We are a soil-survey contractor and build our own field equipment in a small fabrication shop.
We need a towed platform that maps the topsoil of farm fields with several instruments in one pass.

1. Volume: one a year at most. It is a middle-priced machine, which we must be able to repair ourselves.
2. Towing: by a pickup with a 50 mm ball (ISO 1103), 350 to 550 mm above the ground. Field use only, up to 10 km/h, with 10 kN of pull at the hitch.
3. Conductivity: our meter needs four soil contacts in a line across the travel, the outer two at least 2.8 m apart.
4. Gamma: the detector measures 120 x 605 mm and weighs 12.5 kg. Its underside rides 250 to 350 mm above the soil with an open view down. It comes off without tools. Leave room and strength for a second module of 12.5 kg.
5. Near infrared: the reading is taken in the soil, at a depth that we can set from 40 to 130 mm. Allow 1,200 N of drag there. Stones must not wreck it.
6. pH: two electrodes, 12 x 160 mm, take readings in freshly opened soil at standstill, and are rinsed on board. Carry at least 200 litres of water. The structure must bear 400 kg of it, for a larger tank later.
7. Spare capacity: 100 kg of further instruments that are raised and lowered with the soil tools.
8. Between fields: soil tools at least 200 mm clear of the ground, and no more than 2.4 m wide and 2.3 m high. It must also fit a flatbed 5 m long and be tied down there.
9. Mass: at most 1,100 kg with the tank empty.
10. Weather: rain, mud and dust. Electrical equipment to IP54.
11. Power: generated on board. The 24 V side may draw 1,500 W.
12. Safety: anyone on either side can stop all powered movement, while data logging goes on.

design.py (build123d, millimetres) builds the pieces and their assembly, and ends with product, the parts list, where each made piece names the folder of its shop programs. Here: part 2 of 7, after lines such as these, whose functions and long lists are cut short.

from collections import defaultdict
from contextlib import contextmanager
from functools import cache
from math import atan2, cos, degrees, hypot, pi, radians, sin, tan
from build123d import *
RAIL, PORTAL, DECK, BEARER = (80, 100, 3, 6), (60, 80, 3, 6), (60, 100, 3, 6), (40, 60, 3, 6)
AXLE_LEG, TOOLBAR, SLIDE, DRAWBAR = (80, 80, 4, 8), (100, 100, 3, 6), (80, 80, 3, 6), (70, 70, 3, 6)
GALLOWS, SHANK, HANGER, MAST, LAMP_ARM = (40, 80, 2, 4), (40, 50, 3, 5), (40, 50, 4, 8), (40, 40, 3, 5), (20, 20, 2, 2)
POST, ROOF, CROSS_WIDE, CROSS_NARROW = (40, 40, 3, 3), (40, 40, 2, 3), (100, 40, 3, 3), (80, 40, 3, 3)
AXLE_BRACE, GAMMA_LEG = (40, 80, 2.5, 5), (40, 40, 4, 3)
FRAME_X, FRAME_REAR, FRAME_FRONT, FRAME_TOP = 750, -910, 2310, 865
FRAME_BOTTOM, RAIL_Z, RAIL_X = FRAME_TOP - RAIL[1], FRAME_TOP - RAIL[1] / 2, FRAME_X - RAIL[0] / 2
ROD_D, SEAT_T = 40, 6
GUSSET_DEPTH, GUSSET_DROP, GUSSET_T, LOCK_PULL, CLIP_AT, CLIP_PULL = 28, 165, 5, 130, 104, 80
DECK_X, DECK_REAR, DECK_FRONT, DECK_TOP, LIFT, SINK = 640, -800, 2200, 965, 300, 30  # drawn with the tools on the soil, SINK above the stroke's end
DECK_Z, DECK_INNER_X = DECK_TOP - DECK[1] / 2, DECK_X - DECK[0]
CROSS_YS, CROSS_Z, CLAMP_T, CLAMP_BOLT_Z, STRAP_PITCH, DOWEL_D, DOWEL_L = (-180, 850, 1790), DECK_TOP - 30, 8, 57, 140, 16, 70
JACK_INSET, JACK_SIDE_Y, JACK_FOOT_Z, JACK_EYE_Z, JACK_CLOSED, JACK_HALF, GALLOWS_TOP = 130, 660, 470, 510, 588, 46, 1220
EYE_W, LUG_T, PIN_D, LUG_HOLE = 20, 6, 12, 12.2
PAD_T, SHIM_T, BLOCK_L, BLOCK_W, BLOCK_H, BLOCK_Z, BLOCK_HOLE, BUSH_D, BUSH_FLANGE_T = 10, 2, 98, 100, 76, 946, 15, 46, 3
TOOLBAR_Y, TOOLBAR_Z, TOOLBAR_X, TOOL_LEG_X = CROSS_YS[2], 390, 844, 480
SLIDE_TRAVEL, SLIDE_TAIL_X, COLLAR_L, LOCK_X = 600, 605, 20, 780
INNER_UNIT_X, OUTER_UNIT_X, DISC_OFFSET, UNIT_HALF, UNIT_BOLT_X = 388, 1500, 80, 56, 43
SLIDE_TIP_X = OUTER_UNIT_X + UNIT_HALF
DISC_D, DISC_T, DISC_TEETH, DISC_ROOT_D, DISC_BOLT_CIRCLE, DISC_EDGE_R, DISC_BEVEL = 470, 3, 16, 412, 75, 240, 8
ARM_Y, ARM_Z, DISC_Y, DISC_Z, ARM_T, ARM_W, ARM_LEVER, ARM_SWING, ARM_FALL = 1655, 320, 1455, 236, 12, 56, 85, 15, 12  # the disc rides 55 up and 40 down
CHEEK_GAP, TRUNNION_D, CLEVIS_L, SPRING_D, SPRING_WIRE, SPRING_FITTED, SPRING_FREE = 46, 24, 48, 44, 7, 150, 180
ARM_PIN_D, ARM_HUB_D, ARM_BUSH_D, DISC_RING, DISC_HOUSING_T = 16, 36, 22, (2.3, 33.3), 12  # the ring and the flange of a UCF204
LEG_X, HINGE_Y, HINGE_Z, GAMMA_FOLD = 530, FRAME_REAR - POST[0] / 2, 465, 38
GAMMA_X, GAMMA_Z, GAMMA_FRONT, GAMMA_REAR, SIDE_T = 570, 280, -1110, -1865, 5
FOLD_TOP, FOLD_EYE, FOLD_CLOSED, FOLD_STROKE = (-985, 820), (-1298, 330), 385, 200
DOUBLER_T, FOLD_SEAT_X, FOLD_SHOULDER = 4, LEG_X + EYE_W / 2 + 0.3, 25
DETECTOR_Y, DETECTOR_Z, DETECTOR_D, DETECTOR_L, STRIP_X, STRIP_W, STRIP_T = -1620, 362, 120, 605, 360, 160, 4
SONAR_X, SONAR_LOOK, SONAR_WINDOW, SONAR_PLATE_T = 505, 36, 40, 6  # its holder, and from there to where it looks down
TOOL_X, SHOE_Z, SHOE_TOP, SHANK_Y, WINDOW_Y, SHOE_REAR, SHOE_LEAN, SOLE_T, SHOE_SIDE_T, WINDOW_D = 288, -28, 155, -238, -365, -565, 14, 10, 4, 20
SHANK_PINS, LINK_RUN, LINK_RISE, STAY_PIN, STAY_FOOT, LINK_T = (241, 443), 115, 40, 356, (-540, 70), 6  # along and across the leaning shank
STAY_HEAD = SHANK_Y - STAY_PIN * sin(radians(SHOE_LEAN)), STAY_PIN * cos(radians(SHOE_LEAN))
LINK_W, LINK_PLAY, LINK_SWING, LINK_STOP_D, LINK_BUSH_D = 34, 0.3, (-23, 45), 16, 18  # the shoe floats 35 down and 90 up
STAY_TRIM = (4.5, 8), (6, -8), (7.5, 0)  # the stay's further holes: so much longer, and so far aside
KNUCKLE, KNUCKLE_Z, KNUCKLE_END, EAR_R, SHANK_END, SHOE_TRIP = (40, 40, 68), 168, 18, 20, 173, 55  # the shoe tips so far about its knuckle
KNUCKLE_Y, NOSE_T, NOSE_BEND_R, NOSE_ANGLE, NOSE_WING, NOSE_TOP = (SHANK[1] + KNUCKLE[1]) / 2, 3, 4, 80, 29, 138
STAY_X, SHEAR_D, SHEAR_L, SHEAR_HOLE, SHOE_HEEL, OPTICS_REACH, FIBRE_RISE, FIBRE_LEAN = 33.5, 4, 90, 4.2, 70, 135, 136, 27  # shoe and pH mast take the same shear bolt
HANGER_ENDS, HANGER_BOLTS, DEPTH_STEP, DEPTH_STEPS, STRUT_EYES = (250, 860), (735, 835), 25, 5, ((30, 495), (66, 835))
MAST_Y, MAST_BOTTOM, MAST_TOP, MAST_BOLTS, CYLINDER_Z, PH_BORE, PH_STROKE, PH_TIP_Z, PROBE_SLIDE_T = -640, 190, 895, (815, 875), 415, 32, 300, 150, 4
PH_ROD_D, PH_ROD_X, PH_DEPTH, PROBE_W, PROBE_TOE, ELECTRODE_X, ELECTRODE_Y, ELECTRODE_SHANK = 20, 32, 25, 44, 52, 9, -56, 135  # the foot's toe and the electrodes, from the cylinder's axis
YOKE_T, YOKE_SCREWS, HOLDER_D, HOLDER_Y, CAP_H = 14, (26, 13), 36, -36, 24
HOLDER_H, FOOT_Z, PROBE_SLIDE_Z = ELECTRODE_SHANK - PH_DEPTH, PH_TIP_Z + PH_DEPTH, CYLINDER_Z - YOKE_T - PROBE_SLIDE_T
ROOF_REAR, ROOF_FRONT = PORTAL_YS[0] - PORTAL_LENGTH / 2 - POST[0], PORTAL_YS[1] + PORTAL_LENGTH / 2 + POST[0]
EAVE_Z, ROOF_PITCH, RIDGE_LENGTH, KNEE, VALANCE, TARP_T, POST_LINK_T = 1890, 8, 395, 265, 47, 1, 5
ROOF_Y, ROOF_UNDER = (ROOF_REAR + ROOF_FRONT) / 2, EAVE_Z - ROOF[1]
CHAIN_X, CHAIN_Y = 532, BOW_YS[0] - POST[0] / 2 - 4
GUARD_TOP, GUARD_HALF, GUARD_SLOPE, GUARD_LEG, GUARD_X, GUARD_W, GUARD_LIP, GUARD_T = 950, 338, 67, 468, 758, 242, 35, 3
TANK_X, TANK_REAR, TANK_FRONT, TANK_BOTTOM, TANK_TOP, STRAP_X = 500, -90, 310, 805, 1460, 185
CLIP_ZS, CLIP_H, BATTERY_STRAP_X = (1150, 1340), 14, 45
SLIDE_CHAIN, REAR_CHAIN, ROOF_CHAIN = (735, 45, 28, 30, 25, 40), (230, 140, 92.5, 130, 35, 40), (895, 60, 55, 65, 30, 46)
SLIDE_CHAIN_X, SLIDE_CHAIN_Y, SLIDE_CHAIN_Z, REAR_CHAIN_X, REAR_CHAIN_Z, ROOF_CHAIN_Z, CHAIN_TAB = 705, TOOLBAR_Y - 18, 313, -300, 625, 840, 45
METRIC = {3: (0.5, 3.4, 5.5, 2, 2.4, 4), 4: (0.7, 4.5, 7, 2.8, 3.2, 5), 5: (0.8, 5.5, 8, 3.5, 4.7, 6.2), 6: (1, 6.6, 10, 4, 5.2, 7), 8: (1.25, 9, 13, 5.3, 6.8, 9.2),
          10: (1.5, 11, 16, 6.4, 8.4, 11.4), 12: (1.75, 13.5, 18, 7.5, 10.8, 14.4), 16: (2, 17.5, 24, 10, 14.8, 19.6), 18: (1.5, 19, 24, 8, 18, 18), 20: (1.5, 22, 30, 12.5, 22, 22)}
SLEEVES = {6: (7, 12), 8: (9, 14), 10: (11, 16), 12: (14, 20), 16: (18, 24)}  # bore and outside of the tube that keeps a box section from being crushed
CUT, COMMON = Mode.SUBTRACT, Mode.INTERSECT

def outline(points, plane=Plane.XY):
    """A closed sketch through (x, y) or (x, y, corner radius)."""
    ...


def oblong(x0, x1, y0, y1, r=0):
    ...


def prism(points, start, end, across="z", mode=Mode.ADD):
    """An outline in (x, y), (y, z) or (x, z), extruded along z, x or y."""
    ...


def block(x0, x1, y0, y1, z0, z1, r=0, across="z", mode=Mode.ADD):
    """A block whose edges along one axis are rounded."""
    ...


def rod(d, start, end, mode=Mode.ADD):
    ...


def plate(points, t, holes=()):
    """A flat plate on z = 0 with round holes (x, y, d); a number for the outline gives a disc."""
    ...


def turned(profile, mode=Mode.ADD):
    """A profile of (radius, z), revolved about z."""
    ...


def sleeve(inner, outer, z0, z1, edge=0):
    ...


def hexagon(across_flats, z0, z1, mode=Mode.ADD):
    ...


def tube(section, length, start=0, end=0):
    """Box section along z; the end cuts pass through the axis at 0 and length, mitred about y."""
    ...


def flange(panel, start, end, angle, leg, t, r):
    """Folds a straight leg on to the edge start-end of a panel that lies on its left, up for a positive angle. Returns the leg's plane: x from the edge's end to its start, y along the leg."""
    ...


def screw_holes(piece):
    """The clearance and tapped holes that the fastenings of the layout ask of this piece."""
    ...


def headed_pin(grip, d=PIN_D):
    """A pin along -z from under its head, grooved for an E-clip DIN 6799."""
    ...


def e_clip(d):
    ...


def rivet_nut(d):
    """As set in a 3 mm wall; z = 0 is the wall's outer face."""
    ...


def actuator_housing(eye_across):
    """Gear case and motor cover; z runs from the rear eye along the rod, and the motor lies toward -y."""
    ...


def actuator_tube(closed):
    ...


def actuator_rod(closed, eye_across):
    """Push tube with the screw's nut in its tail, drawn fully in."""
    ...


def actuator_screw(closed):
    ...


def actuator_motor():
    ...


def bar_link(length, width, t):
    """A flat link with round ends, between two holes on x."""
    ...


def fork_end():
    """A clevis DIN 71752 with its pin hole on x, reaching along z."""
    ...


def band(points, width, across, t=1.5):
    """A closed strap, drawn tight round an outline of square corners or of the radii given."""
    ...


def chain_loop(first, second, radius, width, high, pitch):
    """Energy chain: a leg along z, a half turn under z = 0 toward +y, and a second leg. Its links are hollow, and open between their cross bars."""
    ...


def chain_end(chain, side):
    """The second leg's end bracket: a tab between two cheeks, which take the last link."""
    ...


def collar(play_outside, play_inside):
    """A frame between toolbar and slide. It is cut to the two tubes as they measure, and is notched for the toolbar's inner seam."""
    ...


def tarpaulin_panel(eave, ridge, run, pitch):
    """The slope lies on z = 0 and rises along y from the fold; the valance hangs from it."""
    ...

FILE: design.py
@cache
def make_rack_cross_tube():
    with BuildPart() as p:
        tube(BEARER, 2 * (DECK_INNER_X - CLAMP_T))
        screw_holes("Rack cross tube")
    return p.part


@cache
def make_cross_tube_plate():
    with BuildPart() as p:
        plate(oblong(-85, 85, -70, 70, 8), CLAMP_T)
        screw_holes("Cross tube plate")
    return p.part


@cache
def make_pinned_plate():
    # Ends the toolbar's cross tube. The discs twist that with 1.4 kN m in work and 3.2 on a stone, so two pins lock each plate to the rail
    with BuildPart() as p:
        plate(oblong(-100, 100, -70, 70, 8), CLAMP_T)
        screw_holes("Pinned plate")
    return p.part


@cache
def make_spring_pin():
    # It carries 14 kN at most, a sixth of what shears it
    with BuildPart() as p:
        sleeve(DOWEL_D - 6, DOWEL_D + 0.04, 0, DOWEL_L, 1)
        block(0, DOWEL_D, -1, 1, 0, DOWEL_L, mode=CUT)
    return p.part


@cache
def make_deck_strap():
    """With two bolts it clamps a cross tube to the lift frame's rail."""
    with BuildPart() as p:
        plate(oblong(-15, 15, -70, 70, 8), CLAMP_T)
        screw_holes("Deck strap")
    return p.part


@cache
def make_gallows_strap():
    with BuildPart() as p:
        plate(oblong(-18, 18, -72, 72, 10), CLAMP_T)
        screw_holes("Gallows strap")
    return p.part


@cache
def make_gallows_upright():
    with BuildPart() as p:
        tube(GALLOWS, GALLOWS_TOP - PORTAL[0] - DECK_Z + 75)
        screw_holes("Gallows upright")
    return p.part


@cache
def make_gallows_head():
    with BuildPart() as p:
        tube(PORTAL, 200)
    return p.part


@cache
def make_guide_block():
    """The rod runs along z, through a flanged bush. Wide screw holes let the block find its rod, 3.5 each way, before it is tightened."""
    with BuildPart() as p:
        near = DECK_X + PAD_T + SHIM_T - RAIL_X
        block(near, near + BLOCK_L, -BLOCK_W / 2, BLOCK_W / 2, 0, BLOCK_H)
        rod(BUSH_D, (0, 0, 0), (0, 0, BLOCK_H), CUT)
        screw_holes("Guide block")
    return p.part


@cache
def make_guide_bush():
    # Plain bearing with 0.6 of play on the rod, kept by two screws
    with BuildPart() as p:
        bore, seat, top = ROD_D / 2 + 0.3, BUSH_D / 2 + 0.04, BLOCK_H + BUSH_FLANGE_T
        turned([(bore, 0), (seat - 0.8, 0), (seat, 0.8), (seat, BLOCK_H), (36, BLOCK_H), (36, top), (bore + 1.5, top), (bore, top - 3)])
        screw_holes("Guide bush")
    return p.part


@cache
def make_wide_washer():
    with BuildPart() as p:
        sleeve(8.4, 24, 0, 2)
    return p.part


@cache
def make_clevis_pin():
    with BuildPart() as p:
        headed_pin(EYE_W + 1 + 2 * LUG_T)
    return p.part


@cache
def make_e_clip():
    with BuildPart() as p:
        e_clip(PIN_D)
    return p.part


@cache
def make_large_e_clip():
    with BuildPart() as p:
        e_clip(ARM_PIN_D)
    return p.part


@cache
def make_lift_actuator_housing():
    with BuildPart() as p:
        actuator_housing(eye_across="y")
    return p.part


@cache
def make_lift_actuator_tube():
    with BuildPart() as p:
        actuator_tube(JACK_CLOSED)
    return p.part


@cache
def make_lift_actuator_rod():
    with BuildPart() as p:
        actuator_rod(JACK_CLOSED, eye_across="y")
    return p.part


@cache
def make_lift_actuator_screw():
    with BuildPart() as p:
        actuator_screw(JACK_CLOSED)
    return p.part


@cache
def make_lift_actuator_motor():
    # Brushed motor with pinion, brake and Hall sensor
    with BuildPart() as p:
        actuator_motor()
    return p.part


# ---------------------------------------------------------------- What makes a fastening in thin walls sound


@cache
def make_crush_sleeve_12x18():
    with BuildPart() as p:
        sleeve(*SLEEVES[6], 0, 18)
    return p.part


@cache
def make_crush_sleeve_14x37():
    with BuildPart() as p:
        sleeve(*SLEEVES[8], 0, 37)
    return p.part


@cache
def make_crush_sleeve_14x57():
    with BuildPart() as p:
        sleeve(*SLEEVES[8], 0, 57)
    return p.part


@cache
def make_crush_sleeve_14x77():
    with BuildPart() as p:
        sleeve(*SLEEVES[8], 0, 77)
    return p.part


@cache
def make_crush_sleeve_14x97():
    with BuildPart() as p:
        sleeve(*SLEEVES[8], 0, 97)
    return p.part


@cache
def make_flanged_sleeve():
    """It takes a screw's preload through a plastic plate."""
    with BuildPart() as p:
        sleeve(*SLEEVES[10], 0, 12)
        sleeve(SLEEVES[10][0], 20, 12, 14)
    return p.part


@cache
def make_crush_sleeve_16x36():
    with BuildPart() as p:
        sleeve(*SLEEVES[10], 0, 36)
    return p.part


@cache
def make_crush_sleeve_20x67():
    with BuildPart() as p:
        sleeve(*SLEEVES[12], 0, 67)
    return p.part


@cache
def make_crush_sleeve_24x76():
    with BuildPart() as p:
        sleeve(*SLEEVES[16], 0, 76)
    return p.part


@cache
def make_rivet_nut_m5():
    # Its small countersunk head sets flush
    with BuildPart() as p:
        rivet_nut(5)
    return p.part


@cache
def make_rivet_nut_m6():
    # Its small countersunk head sets flush
    with BuildPart() as p:
        rivet_nut(6)
    return p.part


@cache
def make_clinch_stud():
    with BuildPart() as p:
        turned([(0, 0), (2.5, 0), (2.5, 14.4), (1.9, 15), (0, 15)])
    return p.part


@cache
def make_brass_insert():
    with BuildPart() as p:
        sleeve(5, 6, -6, 0)
    return p.part


@cache
def make_weld_nut():
    with BuildPart() as p:
        hexagon(14, 0, 6.5)
        rod(8, (0, 0, 0), (0, 0, 6.5), CUT)
    return p.part


@cache
def make_earth_lug():
    with BuildPart() as p:
        plate(11, 1, [(0, 0, 5.5)])
        block(4, 16, -2.5, 2.5, 0, 1)
        block(8, 16, -2.5, 2.5, 0, 5, 2, "x")
        screw_holes("Earth lug")
    return p.part


# ---------------------------------------------------------------- Toolbar, slides and disc electrodes

ARM_REACH = hypot(ARM_Y - DISC_Y, ARM_Z - DISC_Z)
ARM_DROOP = degrees(atan2(ARM_Z - DISC_Z, ARM_Y - DISC_Y))
ROD_TRAVEL = [round(ARM_LEVER * sin(radians(angle)), 1) for angle in (-ARM_FALL, ARM_SWING)]
TRUNNION_RUN = CLEVIS_L + METRIC[12][4] + TRUNNION_D / 2 - ROD_TRAVEL[0]  # the rod's jam nut meets the trunnion when the arm has fallen
ARM_HUB_L, RING_END = CHEEK_GAP - 6.6, ARM_T / 2 + DISC_RING[1]
BRACKET_Y, BRACKET_T, SPRING_ROD_L, SPRING_ROD_THREAD, SPRING_COILS = TOOLBAR_Y - TOOLBAR[0] / 2 - 2, 10, 255, 36, 13
SLIDE_CHAIN_FLOOR = SLIDE_CHAIN_Z - 2 * SLIDE_CHAIN[2] - SLIDE_CHAIN[4] / 2
HANDLE = 12, 45, 120, 24  # bar, rise, reach, bend radius


def on_arm(along, above, raised=0):
    """A point (y, z) of the disc arm, from its pivot."""
    c, s = cos(radians(ARM_DROOP - raised)), sin(radians(ARM_DROOP - raised))
    return -along * c - above * s, above * c - along * s


@cache
def make_toolbar():
    with BuildPart() as p:
        tube(TOOLBAR, 2 * TOOLBAR_X)
        for x in (-LOCK_X, LOCK_X):
            rod(12.5, (0, -60, TOOLBAR_X + x), (0, 60, TOOLBAR_X + x), CUT)
        screw_holes("Toolbar")
    return p.part


@cache
def make_toolbar_leg():
    with BuildPart() as p:
        tube(RAIL, CROSS_Z - DECK[0] / 2 - CLAMP_T - TOOLBAR_Z - TOOLBAR[1] / 2)
    return p.part


@cache
def make_leg_plate():
    # Clamps the toolbar's leg under the cross tube
    with BuildPart() as p:
        plate(oblong(-55, 55, -74, 74, 8), CLAMP_T)
        screw_holes("Leg plate")
    return p.part


@cache
def make_leg_clamp():
    with BuildPart() as p:
        plate(oblong(-55, 55, -74, 74, 8), CLAMP_T)
        screw_holes("Leg clamp")
    return p.part


@cache
def make_slide_tube():
    """One hole locks it out, the other in, and two between set a narrower array."""
    with BuildPart() as p:
        tube(SLIDE, SLIDE_TIP_X - SLIDE_TAIL_X)
        for k in range(4):
            z = LOCK_X - SLIDE_TAIL_X + k * SLIDE_TRAVEL / 3
            rod(12.5, (0, -50, z), (0, 50, z), CUT)
        screw_holes("Slide tube")
    return p.part


@cache
def make_mouth_collar():
    """The slide runs in it with 1 mm of play."""
    with BuildPart() as p:
        collar(0.4, 1)
        screw_holes("Mouth collar")
    return p.part


@cache
def make_tail_collar():
    # Runs inside the toolbar and meets its stop screw
    with BuildPart() as p:
        collar(0.6, 0.2)
        screw_holes("Tail collar")
    return p.part


@cache
def make_lock_pin():
    with BuildPart() as p:
        turned([(0, 26), (11, 26, 4), (11, 16), (7, 10), (10, 0), (6, 0), (6, -CLIP_AT - 9), (4, -CLIP_AT - 12), (0, -CLIP_AT - 12)])
        rod(3.3, (-7, 0, -CLIP_AT), (7, 0, -CLIP_AT), CUT)
    return p.part


@cache
def make_r_clip():
    # Its straight leg goes through the lock pin, and the waved one springs over it
    with BuildPart() as p:
        with BuildLine() as wire:
            FilletPolyline((-22, 0), (48, 0), (48, 18), (30, 18), (9.5, 3.4), (0, 8.2), (-9.5, 3.4), (-22, 11), radius=4)
        with BuildSketch(Plane.YZ.offset(-22)):
            Circle(1.5)
        sweep(path=wire.line)
    return p.part


@cache
def make_thin_insulator():
    with BuildPart() as p:
        plate(oblong(-UNIT_HALF, UNIT_HALF, -73, 73, 8), 2)
        screw_holes("Thin insulator")
    return p.part


@cache
def make_thick_insulator():
    with BuildPart() as p:
        plate(oblong(-UNIT_HALF, UNIT_HALF, -73, 73, 8), 12)
        screw_holes("Thick insulator")
    return p.part


@cache
def make_coulter_plate():
    with BuildPart() as p:
        plate(oblong(-UNIT_HALF, UNIT_HALF, -73, 73, 8), BRACKET_T)
        screw_holes("Coulter plate")
    return p.part


@cache
def make_coulter_clamp():
    with BuildPart() as p:
        plate(oblong(-UNIT_HALF, UNIT_HALF, -73, 73, 8), 8)
        screw_holes("Coulter clamp")
    return p.part


@cache
def make_coulter_cheek():
    """Drawn from the arm's pivot."""
    with BuildPart() as p:
        front = BRACKET_Y - BRACKET_T - ARM_Y
        plate([(front, 118), (45, 118, 6), (35, 42, 10), (-33, 42, 10), (-45, 110, 14), (-115, 110, 20), (-115, 0, 15), (-12, -30, 20), (front, 0)], 6,
              [(0, 0, ARM_PIN_D + 0.2), (-TRUNNION_RUN, ARM_LEVER, TRUNNION_D + 0.25), (*on_arm(75, ARM_W / 2 + 6, ARM_SWING), 12.3)])
    return p.part


@cache
def make_arm_stop():
    with BuildPart() as p:
        rod(12, (0, 0, 0), (0, 0, CHEEK_GAP + 8))
    return p.part


@cache
def make_slide_handle():
    """Lifting it takes the weight off the collars while the slide is pushed."""
    with BuildPart() as p:
        d, rise, reach, radius = HANDLE
        with BuildLine(Plane.YZ) as line:
            FilletPolyline((0, 0), (0, rise), (-reach, rise), radius=radius)
        with BuildSketch():
            Circle(d / 2)
        sweep(path=line.line)
    return p.part


@cache
def make_handle_grip():
    with BuildPart() as p:
        turned([(0, 3), (9, 3, 2), (9, -77), (5.8, -77), (5.8, 0), (0, 0)])
    return p.part


@cache
def make_disc_arm():
    with BuildPart() as p:
        square = [(*on_arm(ARM_REACH + a, b), 9) for a, b in ((-46, 46), (46, 46), (46, -46), (-46, -46))]
        plate([(18, ARM_LEVER + 17, 16), (-18, ARM_LEVER + 17, 16), (*on_arm(12, ARM_W / 2), 10), (*on_arm(160, ARM_W / 2), 8), *square, (*on_arm(160, -ARM_W / 2), 8), (*on_arm(-38, -ARM_W / 2), 24)], ARM_T,
              [(0, 0, ARM_HUB_D + 0.3), (0, ARM_LEVER, PIN_D + 0.1), (*on_arm(ARM_REACH, 0), 34)])
        screw_holes("Disc arm")
    return p.part


@cache
def make_arm_hub():
    # Welded through the arm, and reamed afterwards
    with BuildPart() as p:
        sleeve(ARM_BUSH_D, ARM_HUB_D, -ARM_HUB_L / 2, ARM_HUB_L / 2)
    return p.part


@cache
def make_arm_bush():
    # One in each end of the arm's hub; 3 kN on the disc presses it with 30 MPa
    with BuildPart() as p:
        turned([(ARM_PIN_D / 2 + 0.02, -17), (10.5, -17), (ARM_BUSH_D / 2 + 0.02, -16), (ARM_BUSH_D / 2 + 0.02, 0), (14, 0), (14, 3), (ARM_PIN_D / 2 + 0.02, 3)])
    return p.part


@cache
def make_arm_pin():
    with BuildPart() as p:
        headed_pin(CHEEK_GAP + 12, ARM_PIN_D)
    return p.part


@cache
def make_rod_pin():
    with BuildPart() as p:
        headed_pin(24)
    return p.part


@cache
def make_trunnion():
    """Swivels in the cheeks; the spring rod slides through it and keeps it there."""
    with BuildPart() as p:
        sleeve(0, TRUNNION_D, -CHEEK_GAP / 2 - 7, CHEEK_GAP / 2 + 7, 1)
        rod(12.3, (-20, 0, 0), (20, 0, 0), CUT)
    return p.part


@cache
def make_rod_clevis():
    with BuildPart() as p:
        fork_end()
        rod(20, (0, 0, 30), (0, 0, CLEVIS_L))
        screw_holes("Rod clevis")
    return p.part


@cache
def make_spring_rod():
    with BuildPart() as p:
        rod(12, (0, 0, 0), (0, 0, SPRING_ROD_L))
    return p.part


@cache
def make_spring_seat():
    with BuildPart() as p:
        turned([(6.2, 0), (21.5, 0), (22, 0.5), (22, 4), (14.5, 4), (14.5, 13), (13.5, 14), (6.2, 14)])
    return p.part


@cache
def make_coulter_spring():
    """37 N/mm: it presses the disc down with 210 N at the lower stop, 470 N as drawn and 740 N at the upper stop."""
    with BuildPart() as p:
        sleeve(SPRING_D - 2 * SPRING_WIRE, SPRING_D, 0, SPRING_FITTED)
    return p.part


@cache
def make_disc_bearing_housing():
    """With the outer ring of its 47 mm insert."""
    with BuildPart() as p:
        block(-43, 43, -43, 43, 0, DISC_HOUSING_T, 10)
        sleeve(0, 56, DISC_HOUSING_T, 25.5, 1)
        turned([(0, 0), (23.5, 0), (23.5, 6.5), (15.1, 6.5), (15.1, 23.5), (23.5, 23.5), (23.5, 25.5), (0, 25.5)], CUT)
        screw_holes("Disc bearing housing")
    return p.part


@cache
def make_disc_bearing_ring():
    with BuildPart() as p:
        sleeve(20, 29.6, *DISC_RING)
    return p.part


@cache
def make_ring_spacer():
    # Lets the shaft's nut clamp both inner rings without loading the balls
    with BuildPart() as p:
        half = ARM_T / 2 + DISC_RING[0]
        sleeve(20.1, 28, -half, half, 0.3)
    return p.part


@cache
def make_disc_shaft():
    """z = 0 lies in the middle of the arm. A spigot between the seat and the thread's relief centres the washer."""
    with BuildPart() as p:
        end = DISC_OFFSET + DISC_T / 2
        turned([(0, -65), (6.8, -65), (8, -63.8), (8, -45), (6.5, -45), (6.5, -41.5), (8.4, -41.5), (8.4, -38), (9.99, -38), (9.99, RING_END), (14, RING_END), (14, end - 1), (13, end), (0, end)])
    return p.part


@cache
def make_disc_flange():
    with BuildPart() as p:
        plate(110, 8, [(0, 0, 28.2)])
        screw_holes("Disc flange")
    return p.part


@cache
def make_electrode_disc():
    """Left bare for contact; the teeth are ground to an edge from the inner side."""
    with BuildPart() as p:
        tip, pitch = DISC_D / 2, 360 / DISC_TEETH
        polar = lambda r, a: (r * cos(radians(a)), r * sin(radians(a)))
        with BuildSketch() as sketch:
            with BuildLine():
                for k in range(DISC_TEETH):
                    Line(polar(tip, k * pitch - 1), polar(tip, k * pitch + 1))
                    ThreePointArc(polar(tip, k * pitch + 1), polar(DISC_ROOT_D / 2, (k + 0.5) * pitch), polar(tip, (k + 1) * pitch - 1))
            make_face()
            Circle(14.15, mode=CUT)
        extrude(sketch.sketch, amount=DISC_T)
        turned([(DISC_EDGE_R, 0), (DISC_EDGE_R, 4), (DISC_EDGE_R - 4 / tan(radians(DISC_BEVEL)), 4)], CUT)
        screw_holes("Electrode disc")
    return p.part


@cache
def make_disc_hub_plate():
    with BuildPart() as p:
        plate(200, 12)
        screw_holes("Disc hub plate")
    return p.part


@cache
def make_contact_cup():
    # Dust cap that carries the signal contact, under the bearing's own four bolts
    with BuildPart() as p:
        turned([(28.1, 0), (59, 0), (59, 12), (33, 12), (33, 18), (24, 65), (22, 67), (0, 67), (0, 51), (18, 51), (18, 14.5), (28.1, 14.5)])
        screw_holes("Contact cup")
    return p.part


@cache
def make_contact_plunger():
    with BuildPart() as p:
        turned([(0, -20), (2, -20), (2, -17), (4, -17), (4, 0), (3, 0), (3, 16), (0, 16)])
        hexagon(13, 0, 5)
    return p.part


@cache
def make_slide_chain():
    # Its bend runs in under the toolbar as the slide does
    with BuildPart() as p:
        chain_loop(*SLIDE_CHAIN)
        block(-SLIDE_CHAIN[3] / 2, SLIDE_CHAIN[3] / 2, -SLIDE_CHAIN[4] / 2, 3 - SLIDE_CHAIN[4] / 2, SLIDE_CHAIN[0], SLIDE_CHAIN[0] + CHAIN_TAB)
        foot = OUTER_UNIT_X - SLIDE_CHAIN_X
        block(-15, 15, SLIDE_CHAIN_Z - TOOLBAR_Z + SLIDE[1] / 2, -9.5, foot - 25, foot + 25)
        screw_holes("Slide chain")
    return p.part


@cache
def make_slide_chain_end():
    with BuildPart() as p:
        chain_end(SLIDE_CHAIN, 1)
        screw_holes("Slide chain end")
    return p.part


@cache
def make_slide_chain_lug():
    # Holds the chain's fixed end under the toolbar
    with BuildPart() as p:
        plate(oblong(-22, 22, -17, 19), 4)
        flange(Plane.XY, (22, 19), (-22, 19), 90, TOOLBAR_Z - TOOLBAR[1] / 2 - SLIDE_CHAIN_FLOOR - 4, 4, 4)
        screw_holes("Slide chain lug")
    return p.part


# ---------------------------------------------------------------- Optical shoe and pH unit

LINK_L, LINK_SLOPE, LINK_GRIP = hypot(LINK_RUN, LINK_RISE), degrees(atan2(LINK_RISE, LINK_RUN)), SHANK[0] + 2 * (LINK_PLAY + LINK_T)
HANGER_PINS, LINK_PIN_L = [z + LINK_RISE for z in SHANK_PINS], LINK_GRIP + 0.4
NOSE_SIN, NOSE_COS = sin(radians(NOSE_ANGLE / 2)), cos(radians(NOSE_ANGLE / 2))
NOSE_CENTRE = SHANK[1] / 2 + NOSE_WING * NOSE_COS - NOSE_BEND_R * NOSE_SIN  # of its bend, ahead of the shank's axis; the wings end on the side plates' front edges


def on_shank(ahead, along):
    """The (y, z) in the shoe of a point given across and along the leaning shank."""
    lean = radians(SHOE_LEAN)
    return SHANK_Y + ahead * cos(lean) - along * sin(lean), ahead * sin(lean) + along * cos(lean)


def level_with(ahead, z):
    """How far along the shank's axis a point so far ahead of it lies at the height z."""
    return (z - ahead * sin(radians(SHOE_LEAN))) / cos(radians(SHOE_LEAN))


def nose_point():
    """Where the nose begins along the shank's axis, level with the sole's underside."""
    return level_with(NOSE_CENTRE + NOSE_BEND_R * NOSE_SIN, SHOE_Z)


def strut_way(swing=0):
    """From the gas spring's upper eye to its lower one, with the links swung up by this angle."""
    slope = radians(LINK_SLOPE - swing)
    return Vector(0, *STRUT_EYES[0]) - Vector(0, *STRUT_EYES[1]) + Vector(0, LINK_RUN - LINK_L * cos(slope), LINK_RISE - LINK_L * sin(slope))


def link_stop(swing):
    """Where the bar on the hanger's back meets the upper link on its way down, or the lower link on its way up."""
    slope, back, side = radians(LINK_SLOPE - swing), (HANGER[1] + LINK_STOP_D) / 2, 1 if swing > 0 else -1
    return LINK_RUN - back, HANGER_PINS[side < 0] + (side * (LINK_W + LINK_STOP_D) / 2 - back * sin(slope)) / cos(slope)


@cache
def make_tool_carrier():
    with BuildPart() as p:
        tube(BEARER, CROSS_YS[0] - DECK[0] / 2 - DECK_REAR - DECK[0] - CLAMP_T)
        screw_holes("Tool carrier")
    return p.part


@cache
def make_rack_carrier():
    with BuildPart() as p:
        tube(BEARER, CROSS_YS[0] - DECK[0] / 2 - DECK_REAR - DECK[0] - CLAMP_T)
        screw_holes("Rack carrier")
    return p.part


@cache
def make_shoe_cheek():
    # The lower holes set the shoe from 30 down to 150 deep
    with BuildPart() as p:
        levels = {z - k * DEPTH_STEP for z in HANGER_BOLTS for k in range(DEPTH_STEPS + 1)} - set(HANGER_BOLTS)
        plate(oblong(-40, 40, min(levels) - 25, 920, 8), 6, [(0, z, 11) for z in sorted(levels)])
        screw_holes("Shoe cheek")
    return p.part


@cache
def make_shoe_hanger():
    # Two plain bolts hold it; the shoe's shear bolt lets go before it passes 280 MPa
    with BuildPart() as p:
        tube(HANGER, HANGER_ENDS[1] - HANGER_ENDS[0])
        screw_holes("Shoe hanger")
    return p.part


@cache
def make_link_stop():
    # Ends the links' swing
    with BuildPart() as p:
        rod(LINK_STOP_D, (0, 0, -LINK_GRIP / 2), (0, 0, LINK_GRIP / 2))
    return p.part


@cache
def make_hanger_lug():
    # Drawn from the gas spring's upper eye
    with BuildPart() as p:
        reach = LINK_RUN - HANGER[1] / 2 - STRUT_EYES[1][0]
        plate([(reach, -24), (reach, 22), (-12, 12, 11), (-12, -12, 11), (16, -12)], 12, [(0, 0, LUG_HOLE)])
    return p.part


@cache
def make_shoe_shank():
    with BuildPart() as p:
        tube(SHANK, SHANK_PINS[1] + 20 - SHANK_END)
        screw_holes("Shoe shank")
    return p.part


@cache
def make_shoe_knuckle():
    # The stone release. The shoe hangs on this pivot, and the stays' shear bolt (4.2 kN, 175 from it) keeps it level up to 3.1 kN of drag.
    # It then tips tail up, ahead of the pH mast, until its sides meet the lower links: its point is 40 higher, and its nose is a ramp
    # on which the stone lifts the links 90 more
    with BuildPart() as p:
        block(-KNUCKLE[0] / 2, KNUCKLE[0] / 2, -KNUCKLE[1] / 2, KNUCKLE[1] / 2, -KNUCKLE_END, KNUCKLE[2] - KNUCKLE_END)
        screw_holes("Shoe knuckle")
    return p.part


@cache
def make_shank_lug():
    # Drawn from the gas spring's lower eye
    with BuildPart() as p:
        face, top = SHANK[1] / 2 - STRUT_EYES[0][0], SHANK_PINS[1] + 20 - STRUT_EYES[0][1]
        plate([(face, top - 50), (12, top - 25), (12, 12, 11), (-12, 12, 11), (-12, top), (face, top)], 12, [(0, 0, LUG_HOLE)])
    return p.part


@cache
def make_shoe_link():
    with BuildPart() as p:
        bar_link(LINK_L, LINK_W, LINK_T)
        for x in (0, LINK_L):
            rod(PIN_D + 0.1, (x, 0, 0), (x, 0, LINK_T), CUT)
    return p.part


@cache
def make_link_pin():
    # A washer, screwed tight on its end, keeps the links when the soil pushes the shoe sideways
    r, head = PIN_D / 2 - 0.02, PIN_D / 2 + 3
    with BuildPart() as p:
        turned([(0, 3), (head - 0.5, 3), (head, 2.5), (head, 0), (r, 0), (r, 0.5 - LINK_PIN_L), (r - 0.5, -LINK_PIN_L), (0, -LINK_PIN_L)])
        screw_holes("Link pin")
    return p.part


@cache
def make_link_bush():
    # Bearing of a link's pin
    with BuildPart() as p:
        sleeve(PIN_D + 0.04, LINK_BUSH_D + 0.04, -SHANK[0] / 2, SHANK[0] / 2, 0.5)
    return p.part


@cache
def make_gas_spring_tube():
    # It presses the shoe down with 1.2 to 1.5 kN, and lets it ride up on firm soil and over stones
    with BuildPart() as p:
        fork_end()
        sleeve(0, 28, 32, 208, 1)
        rod(14.2, (0, 0, 38), (0, 0, 208), CUT)
    return p.part


@cache
def make_gas_spring_rod():
    with BuildPart() as p:
        fork_end()
        rod(14, (0, 0, 32), (0, 0, 200))
    return p.part

@cache
def make_shoe_stay():
    # The first hole sets the unloaded sole level, as drawn. Drag tips it tail up, so for work the shear bolt takes one of the others,
    # which set it 1.5, 2 or 2.5 degrees heel down and keep the window on the furrow's floor
    with BuildPart() as p:
        bar_link(hypot(STAY_HEAD[0] - STAY_FOOT[0], STAY_HEAD[1] - STAY_FOOT[1]), 34, LINK_T)
        for longer, y in STAY_TRIM:
            rod(SHEAR_HOLE, (-longer, y, 0), (-longer, y, LINK_T), CUT)
        screw_holes("Shoe stay")
    return p.part


@cache
def make_stay_spacer():
    # Welded to the shank. The bolt shears on its face, and the stay then passes outside the links and their pins
    with BuildPart() as p:
        plate(30, STAY_X - SHANK[0] / 2)
        screw_holes("Stay spacer")
    return p.part


@cache
def make_shoe_side():
    # Its ear hangs on the knuckle, and the notch behind the ear comes to rest on the lower link's end when the shoe has tipped
    with BuildPart() as p:
        front, floor = SHANK[1] / 2, SHOE_Z + SOLE_T
        pivot = Vector(on_shank(KNUCKLE_Y, KNUCKLE_Z))
        link = pivot + (Vector(on_shank(0, SHANK_PINS[0])) - pivot).rotate(Axis.Z, SHOE_TRIP)
        notch = link.Y - LINK_W / 2
        ear = [(*on_shank(KNUCKLE_Y + EAR_R, KNUCKLE_Z + k * EAR_R), EAR_R - 2) for k in (-1, 1)]
        plate([on_shank(front, level_with(front, floor)), (*on_shank(front, KNUCKLE_Z - EAR_R), 4), *ear, (*on_shank(KNUCKLE_Y - 15, KNUCKLE_Z + EAR_R), 15),
               (link.X + 28, notch, 10), (link.X - 12, notch, 10), (link.X - 32, SHOE_TOP, 8), (SHOE_REAR, SHOE_TOP, 8), (SHOE_REAR, 45, 8),
               (SHOE_REAR + SHOE_HEEL / 2, 35, 8), (SHOE_REAR + SHOE_HEEL, floor)], SHOE_SIDE_T, [(*STAY_FOOT, SLEEVES[12][1] + 0.2)])
        screw_holes("Shoe side")
    return p.part


@cache
def make_shoe_nose():
    """A plate bent to a V, which opens the furrow. It is as wide as the shoe, and its lower edge is level with the sole's underside; x runs up from its point."""
    with BuildPart() as p:
        high = NOSE_TOP - nose_point()
        rake = NOSE_WING * NOSE_COS * tan(radians(SHOE_LEAN))
        plate([(rake, NOSE_WING), (0, 0), (high, 0), (high, NOSE_WING)], NOSE_T)
        wing = flange(Plane.XY, (0, 0), (high, 0), 180 - NOSE_ANGLE, NOSE_WING, NOSE_T, NOSE_BEND_R)
        extrude(outline([(high, 0), (high, NOSE_WING), (high - rake, NOSE_WING)], wing), amount=NOSE_T, dir=wing.z_dir, mode=CUT)
    return p.part


@cache
def make_shoe_sole():
    """A wear part, changed together with its window, and bedded on sealant. Its point fills the nose's V."""
    with BuildPart() as p:
        half, inside = SHANK[0] / 2 + SHOE_SIDE_T, NOSE_BEND_R * NOSE_COS + NOSE_WING * NOSE_SIN - 0.3
        shoulder, tip = (on_shank(y, level_with(y, SHOE_Z + SOLE_T))[0] - WINDOW_Y - 0.3 for y in (SHANK[1] / 2, NOSE_CENTRE + NOSE_BEND_R / NOSE_SIN))
        tail = SHOE_REAR + SHOE_HEEL - WINDOW_Y
        plate([(-half, tail, 3), (half, tail, 3), (half, shoulder), (inside, shoulder), (0, tip, 5), (-inside, shoulder), (-half, shoulder)], SOLE_T, [(0, 0, WINDOW_D + 0.1)])
        screw_holes("Shoe sole")
    return p.part


@cache
def make_sapphire_window():
    with BuildPart() as p:
        rod(WINDOW_D, (0, 0, 0), (0, 0, SOLE_T - 2))
    return p.part


@cache
def make_optical_block():
    # The lamp shines on the window at 45 degrees and the fibre looks straight down
    with BuildPart() as p:
        prism([(OPTICS_REACH, 0), (OPTICS_REACH, 70), (-15, 70), (-85, 0)], -SHANK[0] / 2, SHANK[0] / 2, "x")
        rod(6.8, (0, 0, 0), (0, 0, 70), CUT)
        turned([(0, 0), (8, 0), (8, 14), (0, 18.8)], CUT)
        rod(10.2, (0, -4, 4), (0, -45, 45), CUT)
        screw_holes("Optical block")
    return p.part


@cache
def make_halogen_lamp():
    with BuildPart() as p:
        turned([(0, -30), (4, -30, 3), (4, -12), (6, -12), (6, 0), (9, 0), (9, 18), (0, 18)])
    return p.part


@cache
def make_fibre_collimator():
    with BuildPart() as p:
        turned([(0, -25), (3, -25), (3, -10), (4, -10), (4, 0), (7, 0), (7, 6), (4, 6), (4, 20), (0, 20)])
    return p.part


@cache
def make_fibre_clamp():
    # Relieves the fibre where it leaves the shoe
    with BuildPart() as p:
        block(-SHANK[0] / 2, SHANK[0] / 2, -14, 34, -8, 8, 3, "x")
        lean = Vector(0, -sin(radians(FIBRE_LEAN)), cos(radians(FIBRE_LEAN)))
        rod(6, lean * -12, lean * 12, CUT)
        screw_holes("Fibre clamp")
    return p.part


@cache
def make_probe_mast():
    # Its lower bolt shears at 250 N m, which is 280 N of drag on the electrodes in the soil, and it then swings back about the upper one.
    # At that drag the guide rods bear 100 MPa, the slide 95 and the electrodes 15; the plunge itself asks 50 N m
    with BuildPart() as p:
        tube(MAST, MAST_TOP - MAST_BOTTOM)
        screw_holes("Probe mast")
    return p.part


@cache
def make_mast_cheek():
    # Holds the probe mast under the tool carrier
    with BuildPart() as p:
        plate(oblong(-MAST[1] / 2, 30, MAST_BOLTS[0] - 20, DECK_TOP - 10, 6), 6)
        screw_holes("Mast cheek")
    return p.part


@cache
def make_nozzle_plate():
    with BuildPart() as p:
        plate([(-85, 28, 20), (85, 28, 20), (85, -115, 12), (52, -115, 12), (52, -21, 6), (-52, -21, 6), (-52, -115, 12), (-85, -115, 12)], 6, [(0, 0, 10)])
        screw_holes("Nozzle plate")
    return p.part


@cache
def make_rinse_nozzle():
    """In work its tip rides 90 above the soil, over the furrow's spoil."""
    with BuildPart() as p:
        turned([(0, -68), (4.5, -68, 2), (4.5, -20), (6, -20), (6, 0), (4, 0), (4, 26), (0, 26)])
        hexagon(17, 0, 8)
        rod(3, (0, 0, -62), (0, 0, 26), CUT)
        rod(2, (0, 0, -60), (6, 0, -57), CUT)
    return p.part


@cache
def make_probe_cylinder():
    with BuildPart() as p:
        block(-48, 48, -22, 22, 0, PH_STROKE + 76, 4)
        for x in (-PH_ROD_X, PH_ROD_X):
            rod(PH_ROD_D + 0.2, (x, 0, 0), (x, 0, PH_STROKE + 60), CUT)
        rod(PH_BORE, (0, 0, 12), (0, 0, PH_STROKE + 60), CUT)
        rod(12.2, (0, 0, 0), (0, 0, 12), CUT)
        for x in (-14, 14):
            block(x - 3, x + 3, -22, -18, 0, PH_STROKE + 76, mode=CUT)
        screw_holes("Probe cylinder")
    return p.part


@cache
def make_probe_yoke():
    with BuildPart() as p:
        block(-46, 46, -19, 19, -YOKE_T, 0, 4)
        for x in (-PH_ROD_X, PH_ROD_X):
            rod(PH_ROD_D, (x, 0, 0), (x, 0, PH_STROKE + 55))
        rod(12, (0, 0, 0), (0, 0, PH_STROKE + 24))
        rod(PH_BORE - 0.2, (0, 0, PH_STROKE + 12), (0, 0, PH_STROKE + 24))
        screw_holes("Probe yoke")
    return p.part


@cache
def make_probe_slide():
    """Bent to a C: a head under the yoke, a leg that is narrower than the furrow, and a depth foot."""
    # The foot and the holder's underside land on the furrow's floor and stall the cylinder, so that the electrodes go 25 deep at each of the
    # shoe's six settings. The full 480 N presses them with 0.09 MPa, as much as the sole that has just firmed that floor
    with BuildPart() as p:
        t, half, head = PROBE_SLIDE_T, PROBE_W / 2, YOKE_SCREWS[0] + 10
        bend, drop = HOLDER_Y + 2 * t, PROBE_SLIDE_Z - FOOT_Z - 3 * t
        plate([(-half, bend), (half, bend), (half, bend + 6, 2), (head, bend + 6, 3), (head, 20, 3), (-head, 20, 3), (-head, bend + 6, 3), (-half, bend + 6, 2)], t)
        leg = flange(Plane.XY, (-half, bend), (half, bend), -90, drop, t, t)
        flange(leg, (PROBE_W, drop), (0, drop), -90, PROBE_TOE - bend, t, t)
        screw_holes("Probe slide")
    return p.part


@cache
def make_probe_rib():
    # TIG-welded into the slide's C, it takes the drag and the plunge's offset
    with BuildPart() as p:
        back, low, high = HOLDER_Y + PROBE_SLIDE_T, PROBE_SLIDE_T, PROBE_SLIDE_Z - FOOT_Z
        plate([(back, low + 6), (back + 6, low), (16, low), (16, high), (back + 6, high), (back, high - 6)], PROBE_SLIDE_T)
    return p.part


@cache
def make_probe_holder():
    """It sheathes the electrodes down to the foot. Two screws, lightly nipped, steady each; the cap takes their thrust."""
    with BuildPart() as p:
        block(-PROBE_W / 2, PROBE_W / 2, -HOLDER_D, 0, 0, HOLDER_H)
        for x in (-ELECTRODE_X, ELECTRODE_X):
            rod(12.1, (x, ELECTRODE_Y - HOLDER_Y, 0), (x, ELECTRODE_Y - HOLDER_Y, HOLDER_H), CUT)
        screw_holes("Probe holder")
    return p.part


@cache
def make_probe_cap():
    # Bears on the electrodes' collars, so that the soil cannot push them up
    with BuildPart() as p:
        y = ELECTRODE_Y - HOLDER_Y
        block(-PROBE_W / 2, PROBE_W / 2, -HOLDER_D, 0, 0, CAP_H)
        for x in (-ELECTRODE_X, ELECTRODE_X):
            rod(15.5, (x, y, 0), (x, y, 14.9), CUT)
            with Locations((x, y, 14.9)):
                Cone(7.75, 0, 7.75 * tan(radians(31)), align=(Align.CENTER, Align.CENTER, Align.MIN), mode=CUT)
            rod(7, (x, y, 0), (x, y, CAP_H), CUT)
        screw_holes("Probe cap")
    return p.part


@cache
def make_antimony_electrode():
    with BuildPart() as p:
        turned([(0, 0), (3, 0), (6, 5), (6, ELECTRODE_SHANK), (7.5, ELECTRODE_SHANK), (7.5, 150), (3, 152.7), (3, 160), (0, 160)])
    return p.part


# ---------------------------------------------------------------- Gamma frame: TIG-welded aluminium, left bare


@cache
def make_gamma_leg():
    with BuildPart() as p:
        tube(GAMMA_LEG, FRAME_TOP + 15 - HINGE_Z - 30)
        screw_holes("Gamma leg")
    return p.part


@cache
def make_gamma_lug():
    with BuildPart() as p:
        plate([(-26, -35), (26, -35), (13, 16, 13), (-13, 16, 13)], LUG_T, [(0, 0, LUG_HOLE)])
    return p.part


@cache
def make_hinge_strap():
    with BuildPart() as p:
        plate(oblong(-17, 17, -18, 98, 16), 5, [(0, 0, PIN_D + 0.1)])
        screw_holes("Hinge strap")
    return p.part


@cache
def make_hinge_shim():
    # Gives the hinge its side play
    with BuildPart() as p:
        plate(oblong(-17, 17, 32, 98, 16), 0.5)
        screw_holes("Hinge shim")
    return p.part


@cache
def make_hinge_pin():
    with BuildPart() as p:
        headed_pin(POST[0] + 11)
    return p.part


@cache
def make_hinge_bush():
    # Bearing of the hinge
    with BuildPart() as p:
        sleeve(PIN_D + 0.1, 18.08, -POST[0] / 2 - 0.3, POST[0] / 2 + 0.3, 0.6)
    return p.part


@cache
def make_gamma_upright():
    with BuildPart() as p:
        tube(POST, HINGE_Z - GAMMA_Z, 45)
        rod(18, (0, -30, HINGE_Z - GAMMA_Z - 20), (0, 30, HINGE_Z - GAMMA_Z - 20), CUT)
    return p.part


@cache
def make_gamma_foot():
    with BuildPart() as p:
        tube(POST, HINGE_Y - GAMMA_FRONT, -45)
    return p.part


@cache
def make_gamma_gusset():
    with BuildPart() as p:
        plate(oblong(0, HINGE_Y - POST[0] / 2 - GAMMA_FRONT, 0, 105), SIDE_T)
    return p.part


@cache
def make_gamma_web():
    with BuildPart() as p:
        plate([(0, 0), (80, 0), (35, 125, 5), (0, 125)], SIDE_T)
    return p.part


@cache
def make_gamma_front_beam():
    with BuildPart() as p:
        tube(CROSS_WIDE, 2 * GAMMA_X)
        screw_holes("Gamma front beam")
    return p.part


@cache
def make_gamma_rear_beam():
    with BuildPart() as p:
        tube(CROSS_NARROW, 2 * GAMMA_X)
        for s in (1, -1):  # the sonars look through these
            z = GAMMA_X + s * (SONAR_X + SONAR_LOOK)
            rod(SONAR_WINDOW, (0, -30, z), (0, 30, z), CUT)
        screw_holes("Gamma rear beam")
    return p.part


@cache
def make_gamma_side():
    with BuildPart() as p:
        plate([(GAMMA_FRONT + 6, GAMMA_Z - 6, 3), (GAMMA_FRONT + 6, GAMMA_Z + 168, 3), (GAMMA_REAR - 6, GAMMA_Z + 46, 3), (GAMMA_REAR - 6, GAMMA_Z - 6, 3)], SIDE_T, [(*FOLD_EYE, 12.5)])
        screw_holes("Gamma side")
    return p.part


@cache
def make_gamma_doubler():
    """Spreads the actuator's pull; one lies on each face of the side plate."""
    with BuildPart() as p:
        plate(oblong(-108, 52, -42, 20, 10), DOUBLER_T, [(0, 0, PIN_D + 0.1)])
        screw_holes("Gamma doubler")
    return p.part


@cache
def make_fold_stud():
    """Stands in from the side plate to the actuator's eye; the full 2.5 kN bends it to 45 MPa."""
    with BuildPart() as p:
        reach = GAMMA_X - DOUBLER_T - FOLD_SEAT_X
        turned([(0, -reach), (13, -reach), (14, 1 - reach), (14, 0), (6, 0), (6, 8), (4.8, 8), (4.8, 12), (6, 12), (6, 28.8), (4.8, 30), (0, 30)])
        screw_holes("Fold stud")
    return p.part


@cache
def make_fold_pin():
    with BuildPart() as p:
        turned([(0, -16), (4.2, -16), (5, -15.2), (5, 0), (5.98, 0), (5.98, FOLD_SHOULDER), (9, FOLD_SHOULDER), (9, FOLD_SHOULDER + 9), (0, FOLD_SHOULDER + 9)])
        hexagon(6, FOLD_SHOULDER + 4, FOLD_SHOULDER + 9, CUT)
    return p.part


@cache
def make_fold_spacer():
    with BuildPart() as p:
        plate(22, 4, [(0, 0, PIN_D + 0.3)])
    return p.part


@cache
def make_detector_strip():
    with BuildPart() as p:
        plate(oblong(-STRIP_W / 2, STRIP_W / 2, GAMMA_REAR + 8, GAMMA_FRONT - 8, 5), STRIP_T)
        screw_holes("Detector strip")
    return p.part


@cache
def make_fold_actuator_housing():
    with BuildPart() as p:
        actuator_housing(eye_across="x")
    return p.part


@cache
def make_fold_actuator_tube():
    with BuildPart() as p:
        actuator_tube(FOLD_CLOSED)
    return p.part


@cache
def make_fold_actuator_rod():
    with BuildPart() as p:
        actuator_rod(FOLD_CLOSED, eye_across="x")
    return p.part


@cache
def make_fold_actuator_screw():
    with BuildPart() as p:
        actuator_screw(FOLD_CLOSED)
    return p.part


@cache
def make_fold_actuator_motor():
    # Brushed motor with pinion, brake and Hall sensor
    with BuildPart() as p:
        actuator_motor()
    return p.part


@cache
def make_detector_tube():
    with BuildPart() as p:
        sleeve(DETECTOR_D - 8, DETECTOR_D, 8 - DETECTOR_L / 2, DETECTOR_L / 2 - 8)
    return p.part


@cache
def make_detector_crystal():
    with BuildPart() as p:
        turned([(0, -270), (46, -270), (46, -250), (56, -250), (56, -240), (46, -240), (46, 40), (56, 40), (56, 50), (30, 50), (30, 260), (0, 260)])
    return p.part


@cache
def make_detector_end_ring():
    with BuildPart() as p:
        low = GAMMA_Z + 4 - DETECTOR_Z
        prism([(-72, low), (72, low), (72, 72, 71), (-72, 72, 71)], -26, 0)
        rod(DETECTOR_D, (0, 0, -26), (0, 0, -8), CUT)
        rod(108, (0, 0, -8), (0, 0, 0), CUT)
    return p.part


@cache
def make_detector_end_cap():
    with BuildPart() as p:
        sleeve(0, 108, -8, -2)
    return p.part


@cache
def make_detector_foot():
    with BuildPart() as p:
        low = GAMMA_Z - DETECTOR_Z
        block(-100, 100, low, low + 4, -22, 32, 14, "y")
        screw_holes("Detector foot")
    return p.part


@cache
def make_toggle_clamp():
    with BuildPart() as p:
        block(-18, 22, -24, 24, 0, 3, 4)
        prism([(-14, 3), (16, 3), (10, 52, 4), (4, 75), (-6, 75), (-8, 42), (-48, 40, 3), (-48, 28, 3), (-12, 26)], -7, 7, "y")
        rod(12, (-42, 0, 4), (-42, 0, 30))
        screw_holes("Toggle clamp")
    return p.part


@cache
def make_toggle_handle():
    with BuildPart() as p:
        block(-9, 7, -10, 10, 75, 150, 6, "x")
    return p.part


@cache
def make_detector_plug():
    with BuildPart() as p:
        block(-60, 60, -15, 15, 0, 30, 8, "x")
        block(-20, 20, -34, 34, 0, 3, 4)
        screw_holes("Detector plug")
    return p.part


@cache
def make_sonar_holder():
    with BuildPart() as p:
        plate([(-34, SONAR_PLATE_T - 45), (34, SONAR_PLATE_T - 45), (30, 28, 26), (-30, 28, 26)], 15, [(0, 0, 30.2)])
        screw_holes("Sonar holder")
    return p.part


@cache
def make_sonar_plate():
    with BuildPart() as p:
        plate(oblong(-15, GAMMA_X - SONAR_X - 1, -48, 48, 8), SONAR_PLATE_T, [(SONAR_LOOK, 0, SONAR_WINDOW)])
        screw_holes("Sonar plate")
    return p.part


@cache
def make_ultrasonic_sensor():
    with BuildPart() as p:
        turned([(0, -75), (13, -75), (14.95, -73), (14.95, 20), (22, 20), (22, 52, 4), (0, 52)])
        rod(24, (0, 0, SONAR_LOOK), (0, -30, SONAR_LOOK))
    return p.part


@cache
def make_gamma_catch():
    with BuildPart() as p:
        plate(oblong(-18, 18, -22, 22), 3)
        for s in (1, -1):
            flange(Plane.XY, (s * 18, s * 22), (-s * 18, s * 22), 90, 40, 3, 3)
        rod(10, (0, -30, 32), (0, 30, 32), CUT)
        screw_holes("Gamma catch")
    return p.part


@cache
def make_draw_latch():
    with BuildPart() as p:
        block(-8, 8, -16, 26, 0, 2, 3)
        block(-8, 8, 4, 26, 2, 10, 3, "x")
        screw_holes("Draw latch")
    return p.part


# ---------------------------------------------------------------- Roof: TIG-welded aluminium, with a sewn tarpaulin

RIDGE_RUN = (ROOF_FRONT - ROOF_REAR - RIDGE_LENGTH) / 2
RIDGE_RISE = (FRAME_X - ROOF[3]) * tan(radians(ROOF_PITCH))
HIP_PITCH = degrees(atan2(RIDGE_RISE, RIDGE_RUN - ROOF[3]))
RIDGE_TOP = EAVE_Z + RIDGE_RISE - ROOF[0] / 2 * tan(radians(ROOF_PITCH))


@cache
def make_roof_post():
    with BuildPart() as p:
        tube(POST, ROOF_UNDER - FRAME_TOP)
        screw_holes("Roof post")
    return p.part


@cache
def make_beacon_post():
    with BuildPart() as p:
        tube(POST, ROOF_UNDER - FRAME_TOP)
        screw_holes("Beacon post")
    return p.part


@cache
def make_lamp_arm_post():
    with BuildPart() as p:
        tube(POST, ROOF_UNDER - FRAME_TOP)
        screw_holes("Lamp arm post")
    return p.part


@cache
def make_roof_side_rail():
    with BuildPart() as p:
        tube(POST, ROOF_FRONT - ROOF_REAR - POST[0], -45, 45)
        screw_holes("Roof side rail")
    return p.part


@cache
def make_roof_end_rail():
    with BuildPart() as p:
        tube(POST, 2 * FRAME_X - POST[0], -45, 45)
        screw_holes("Roof end rail")
    return p.part


@cache
def make_knee_brace():
    with BuildPart() as p:
        tube(ROOF, hypot(KNEE, KNEE), -45, 45)
    return p.part


@cache
def make_roof_bow():
    with BuildPart() as p:
        tube(POST, 2 * (FRAME_X - POST[0]))
        screw_holes("Roof bow")
    return p.part


@cache
def make_ridge_stud():
    with BuildPart() as p:
        tube(ROOF, RIDGE_TOP - ROOF[1] - EAVE_Z)
    return p.part


@cache
def make_ridge_tube():
    with BuildPart() as p:
        tube(ROOF, RIDGE_LENGTH)
    return p.part


@cache
def make_post_link():
    with BuildPart() as p:
        plate(oblong(-43, 43, -18, 18, 15), POST_LINK_T)
        screw_holes("Post link")
    return p.part


@cache
def make_mast_link():
    with BuildPart() as p:
        plate(oblong(-43, 43, -18, 18, 15), POST_LINK_T)
        screw_holes("Mast link")
    return p.part


@cache
def make_side_tarpaulin():
    with BuildPart() as p:
        tarpaulin_panel(ROOF_FRONT - ROOF_REAR - 2 * ROOF[3], RIDGE_LENGTH, FRAME_X - ROOF[3], ROOF_PITCH)
        screw_holes("Side tarpaulin")
    return p.part


@cache
def make_end_tarpaulin():
    with BuildPart() as p:
        tarpaulin_panel(2 * (FRAME_X - ROOF[3]), 0, RIDGE_RUN - ROOF[3], HIP_PITCH)
        screw_holes("End tarpaulin")
    return p.part


@cache
def make_receiver_plate():
    with BuildPart() as p:
        plate(oblong(-70, 70, -RIDGE_LENGTH / 2, RIDGE_LENGTH / 2, 8), 3)
        screw_holes("Receiver plate")
    return p.part


@cache
def make_satellite_receiver():
    with BuildPart() as p:
        turned([(0, 0), (72, 0, 5), (76, 24, 8), (45, 52, 40), (0, 52)])
        screw_holes("Satellite receiver")
    return p.part


@cache
def make_chain_hanger():
    with BuildPart() as p:
        plate(oblong(-33, 33, -200, 18, 4), 4)
        screw_holes("Chain hanger")
    return p.part


@cache
def make_roof_chain():
    # It hangs from the roof, and turns up again inside the lift frame
    with BuildPart() as p:
        chain_loop(*ROOF_CHAIN)
        for s in (1, -1):
            block(*sorted((s * 17, s * 31)), -15, 15, ROOF_CHAIN[0] - 32, ROOF_CHAIN[0] - 8)
        screw_holes("Roof chain")
    return p.part


@cache
def make_roof_chain_end():
    with BuildPart() as p:
        chain_end(ROOF_CHAIN, 1)
        screw_holes("Roof chain end")
    return p.part


@cache
def make_roof_chain_lug():
    # Holds the chain's moving end on the lift frame's right rail
    with BuildPart() as p:
        plate(oblong(0, DECK_INNER_X - CHAIN_X + ROOF_CHAIN[3] / 2, 0, CHAIN_TAB), 4)
        screw_holes("Roof chain lug")
    return p.part


# ---------------------------------------------------------------- Mudguards


@cache
def make_mudguard():
    with BuildPart() as p:
        half = GUARD_HALF - (6 + GUARD_T) * tan(radians(GUARD_SLOPE / 2))
        leg, wide = GUARD_LEG - GUARD_HALF + half, GUARD_W - 2 * GUARD_T
        plate(oblong(0, wide, -half, half), GUARD_T)
        flange(Plane.XY, (wide, -half), (wide, half), -90, GUARD_LIP - 2 * GUARD_T, GUARD_T, GUARD_T)
        rear = flange(Plane.XY, (0, -half), (wide, -half), -GUARD_SLOPE, leg, GUARD_T, 6)
        front = flange(Plane.XY, (wide, half), (0, half), -GUARD_SLOPE, leg, GUARD_T, 6)
        flange(rear, (0, leg), (0, 0), -90, GUARD_LIP - 2 * GUARD_T, GUARD_T, GUARD_T)
        flange(front, (wide, 0), (wide, leg), -90, GUARD_LIP - 2 * GUARD_T, GUARD_T, GUARD_T)
        for s in (1, -1):  # the mitres of the lip
            with Locations(Pos(GUARD_W, s * half, -6) * Rot(X=-s * GUARD_SLOPE / 2)):
                Box(4 * GUARD_T, 1.5, 4 * GUARD_LIP, align=(Align.CENTER, Align.CENTER, Align.MAX), mode=CUT)
        screw_holes("Mudguard")
    return p.part


@cache
def make_mudguard_stay():
    with BuildPart() as p:
        plate([(13, -20), (240, -20, 4), (240, 20, 4), (13, 20)], 5)
        flange(Plane.XY, (13, 20), (13, -20), 90, 42, 5, 8)
        screw_holes("Mudguard stay")
    return p.part


@cache
def make_wheel_chock():
    with BuildPart() as p:
        prism([(0, 0), (200, 0), (200, 16, 4), (95, 30, 130), (22, 108, 6), (0, 108, 6)], -50, 50, "y")
        for y in (-50, 20):
            prism([(9, 16), (120, 16), (70, 34), (9, 92)], y, y + 30, "y", CUT)
        block(-16, 0, -18, 18, 0, 42, 5, "y")
        screw_holes("Wheel chock")
    return p.part


# ---------------------------------------------------------------- Water, air and power


@cache
def make_water_tank():
    with BuildPart() as p:
        half, high = (TANK_FRONT - TANK_REAR) / 2, TANK_TOP - TANK_BOTTOM
        block(-TANK_X, TANK_X, -half, half, 0, high)
        fillet(edges(), 20)
        block(25 - TANK_X + 5, TANK_X - 30, 6 - half, half - 6, 6, high - 16, 14, mode=CUT)
        for s in (1, -1):
            prism([(s * TANK_X, -45), (s * (TANK_X - 24), -28), (s * (TANK_X - 24), 28), (s * TANK_X, 45)], 90, high - 105, mode=CUT)
        for z in CLIP_ZS:  # thick bands for the inserts of the cable clips
            block(20 - TANK_X, TANK_X - 20, half - 20, half - 5, z - TANK_BOTTOM - 12, z - TANK_BOTTOM + 12)
        rod(130, (-310, 0, high), (-310, 0, high + 10))
        rod(110, (-310, 0, high - 20), (-310, 0, high + 10), CUT)
        rod(14, (452, 105, high - 20), (452, 105, high), CUT)
        screw_holes("Water tank")
    return p.part


@cache
def make_tank_cap():
    with BuildPart() as p:
        turned([(0, 0), (72, 0), (72, 20, 5), (0, 20)])
    return p.part


@cache
def make_cable_clip():
    # Takes the pull of a hanging loop
    with BuildPart() as p:
        block(-26, 7, -9, 9, 0, 3, 3)
        block(-7, 7, -9, 9, 3, CLIP_H + 7, 3, "y")
        rod(8.2, (0, -9, CLIP_H), (0, 9, CLIP_H), CUT)
        screw_holes("Cable clip")
    return p.part


@cache
def make_tank_strap():
    with BuildPart() as p:
        band([(TANK_REAR, TANK_TOP, 20), (TANK_REAR, TANK_BOTTOM + 5, 20), (TANK_REAR + 18, FRAME_BOTTOM, 6), (TANK_FRONT - 18, FRAME_BOTTOM, 6), (TANK_FRONT, TANK_BOTTOM + 5, 20), (TANK_FRONT, TANK_TOP, 20)], 50, "x")
    return p.part


@cache
def make_pump_motor():
    with BuildPart() as p:
        block(-70, 40, -62, 62, 0, 5, 8)
        block(-50, 20, -22, 22, 5, 30)
        rod(92, (-85, 0, 68), (45, 0, 68))
        screw_holes("Pump motor")
    return p.part


@cache
def make_pump_head():
    with BuildPart() as p:
        rod(100, (45, 0, 68), (75, 0, 68))
        for y in (-25, 25):
            rod(14, (75, y, 68), (92, y, 68))
        screw_holes("Pump head")
    return p.part


@cache
def make_air_plate():
    """Carries compressor and accumulator below the tank."""
    with BuildPart() as p:
        plate(oblong(-150, 150, 6, 250), 3)
        flange(Plane.XY, (-150, 6), (150, 6), 90, 254, 3, 3)
        screw_holes("Air plate")
    return p.part
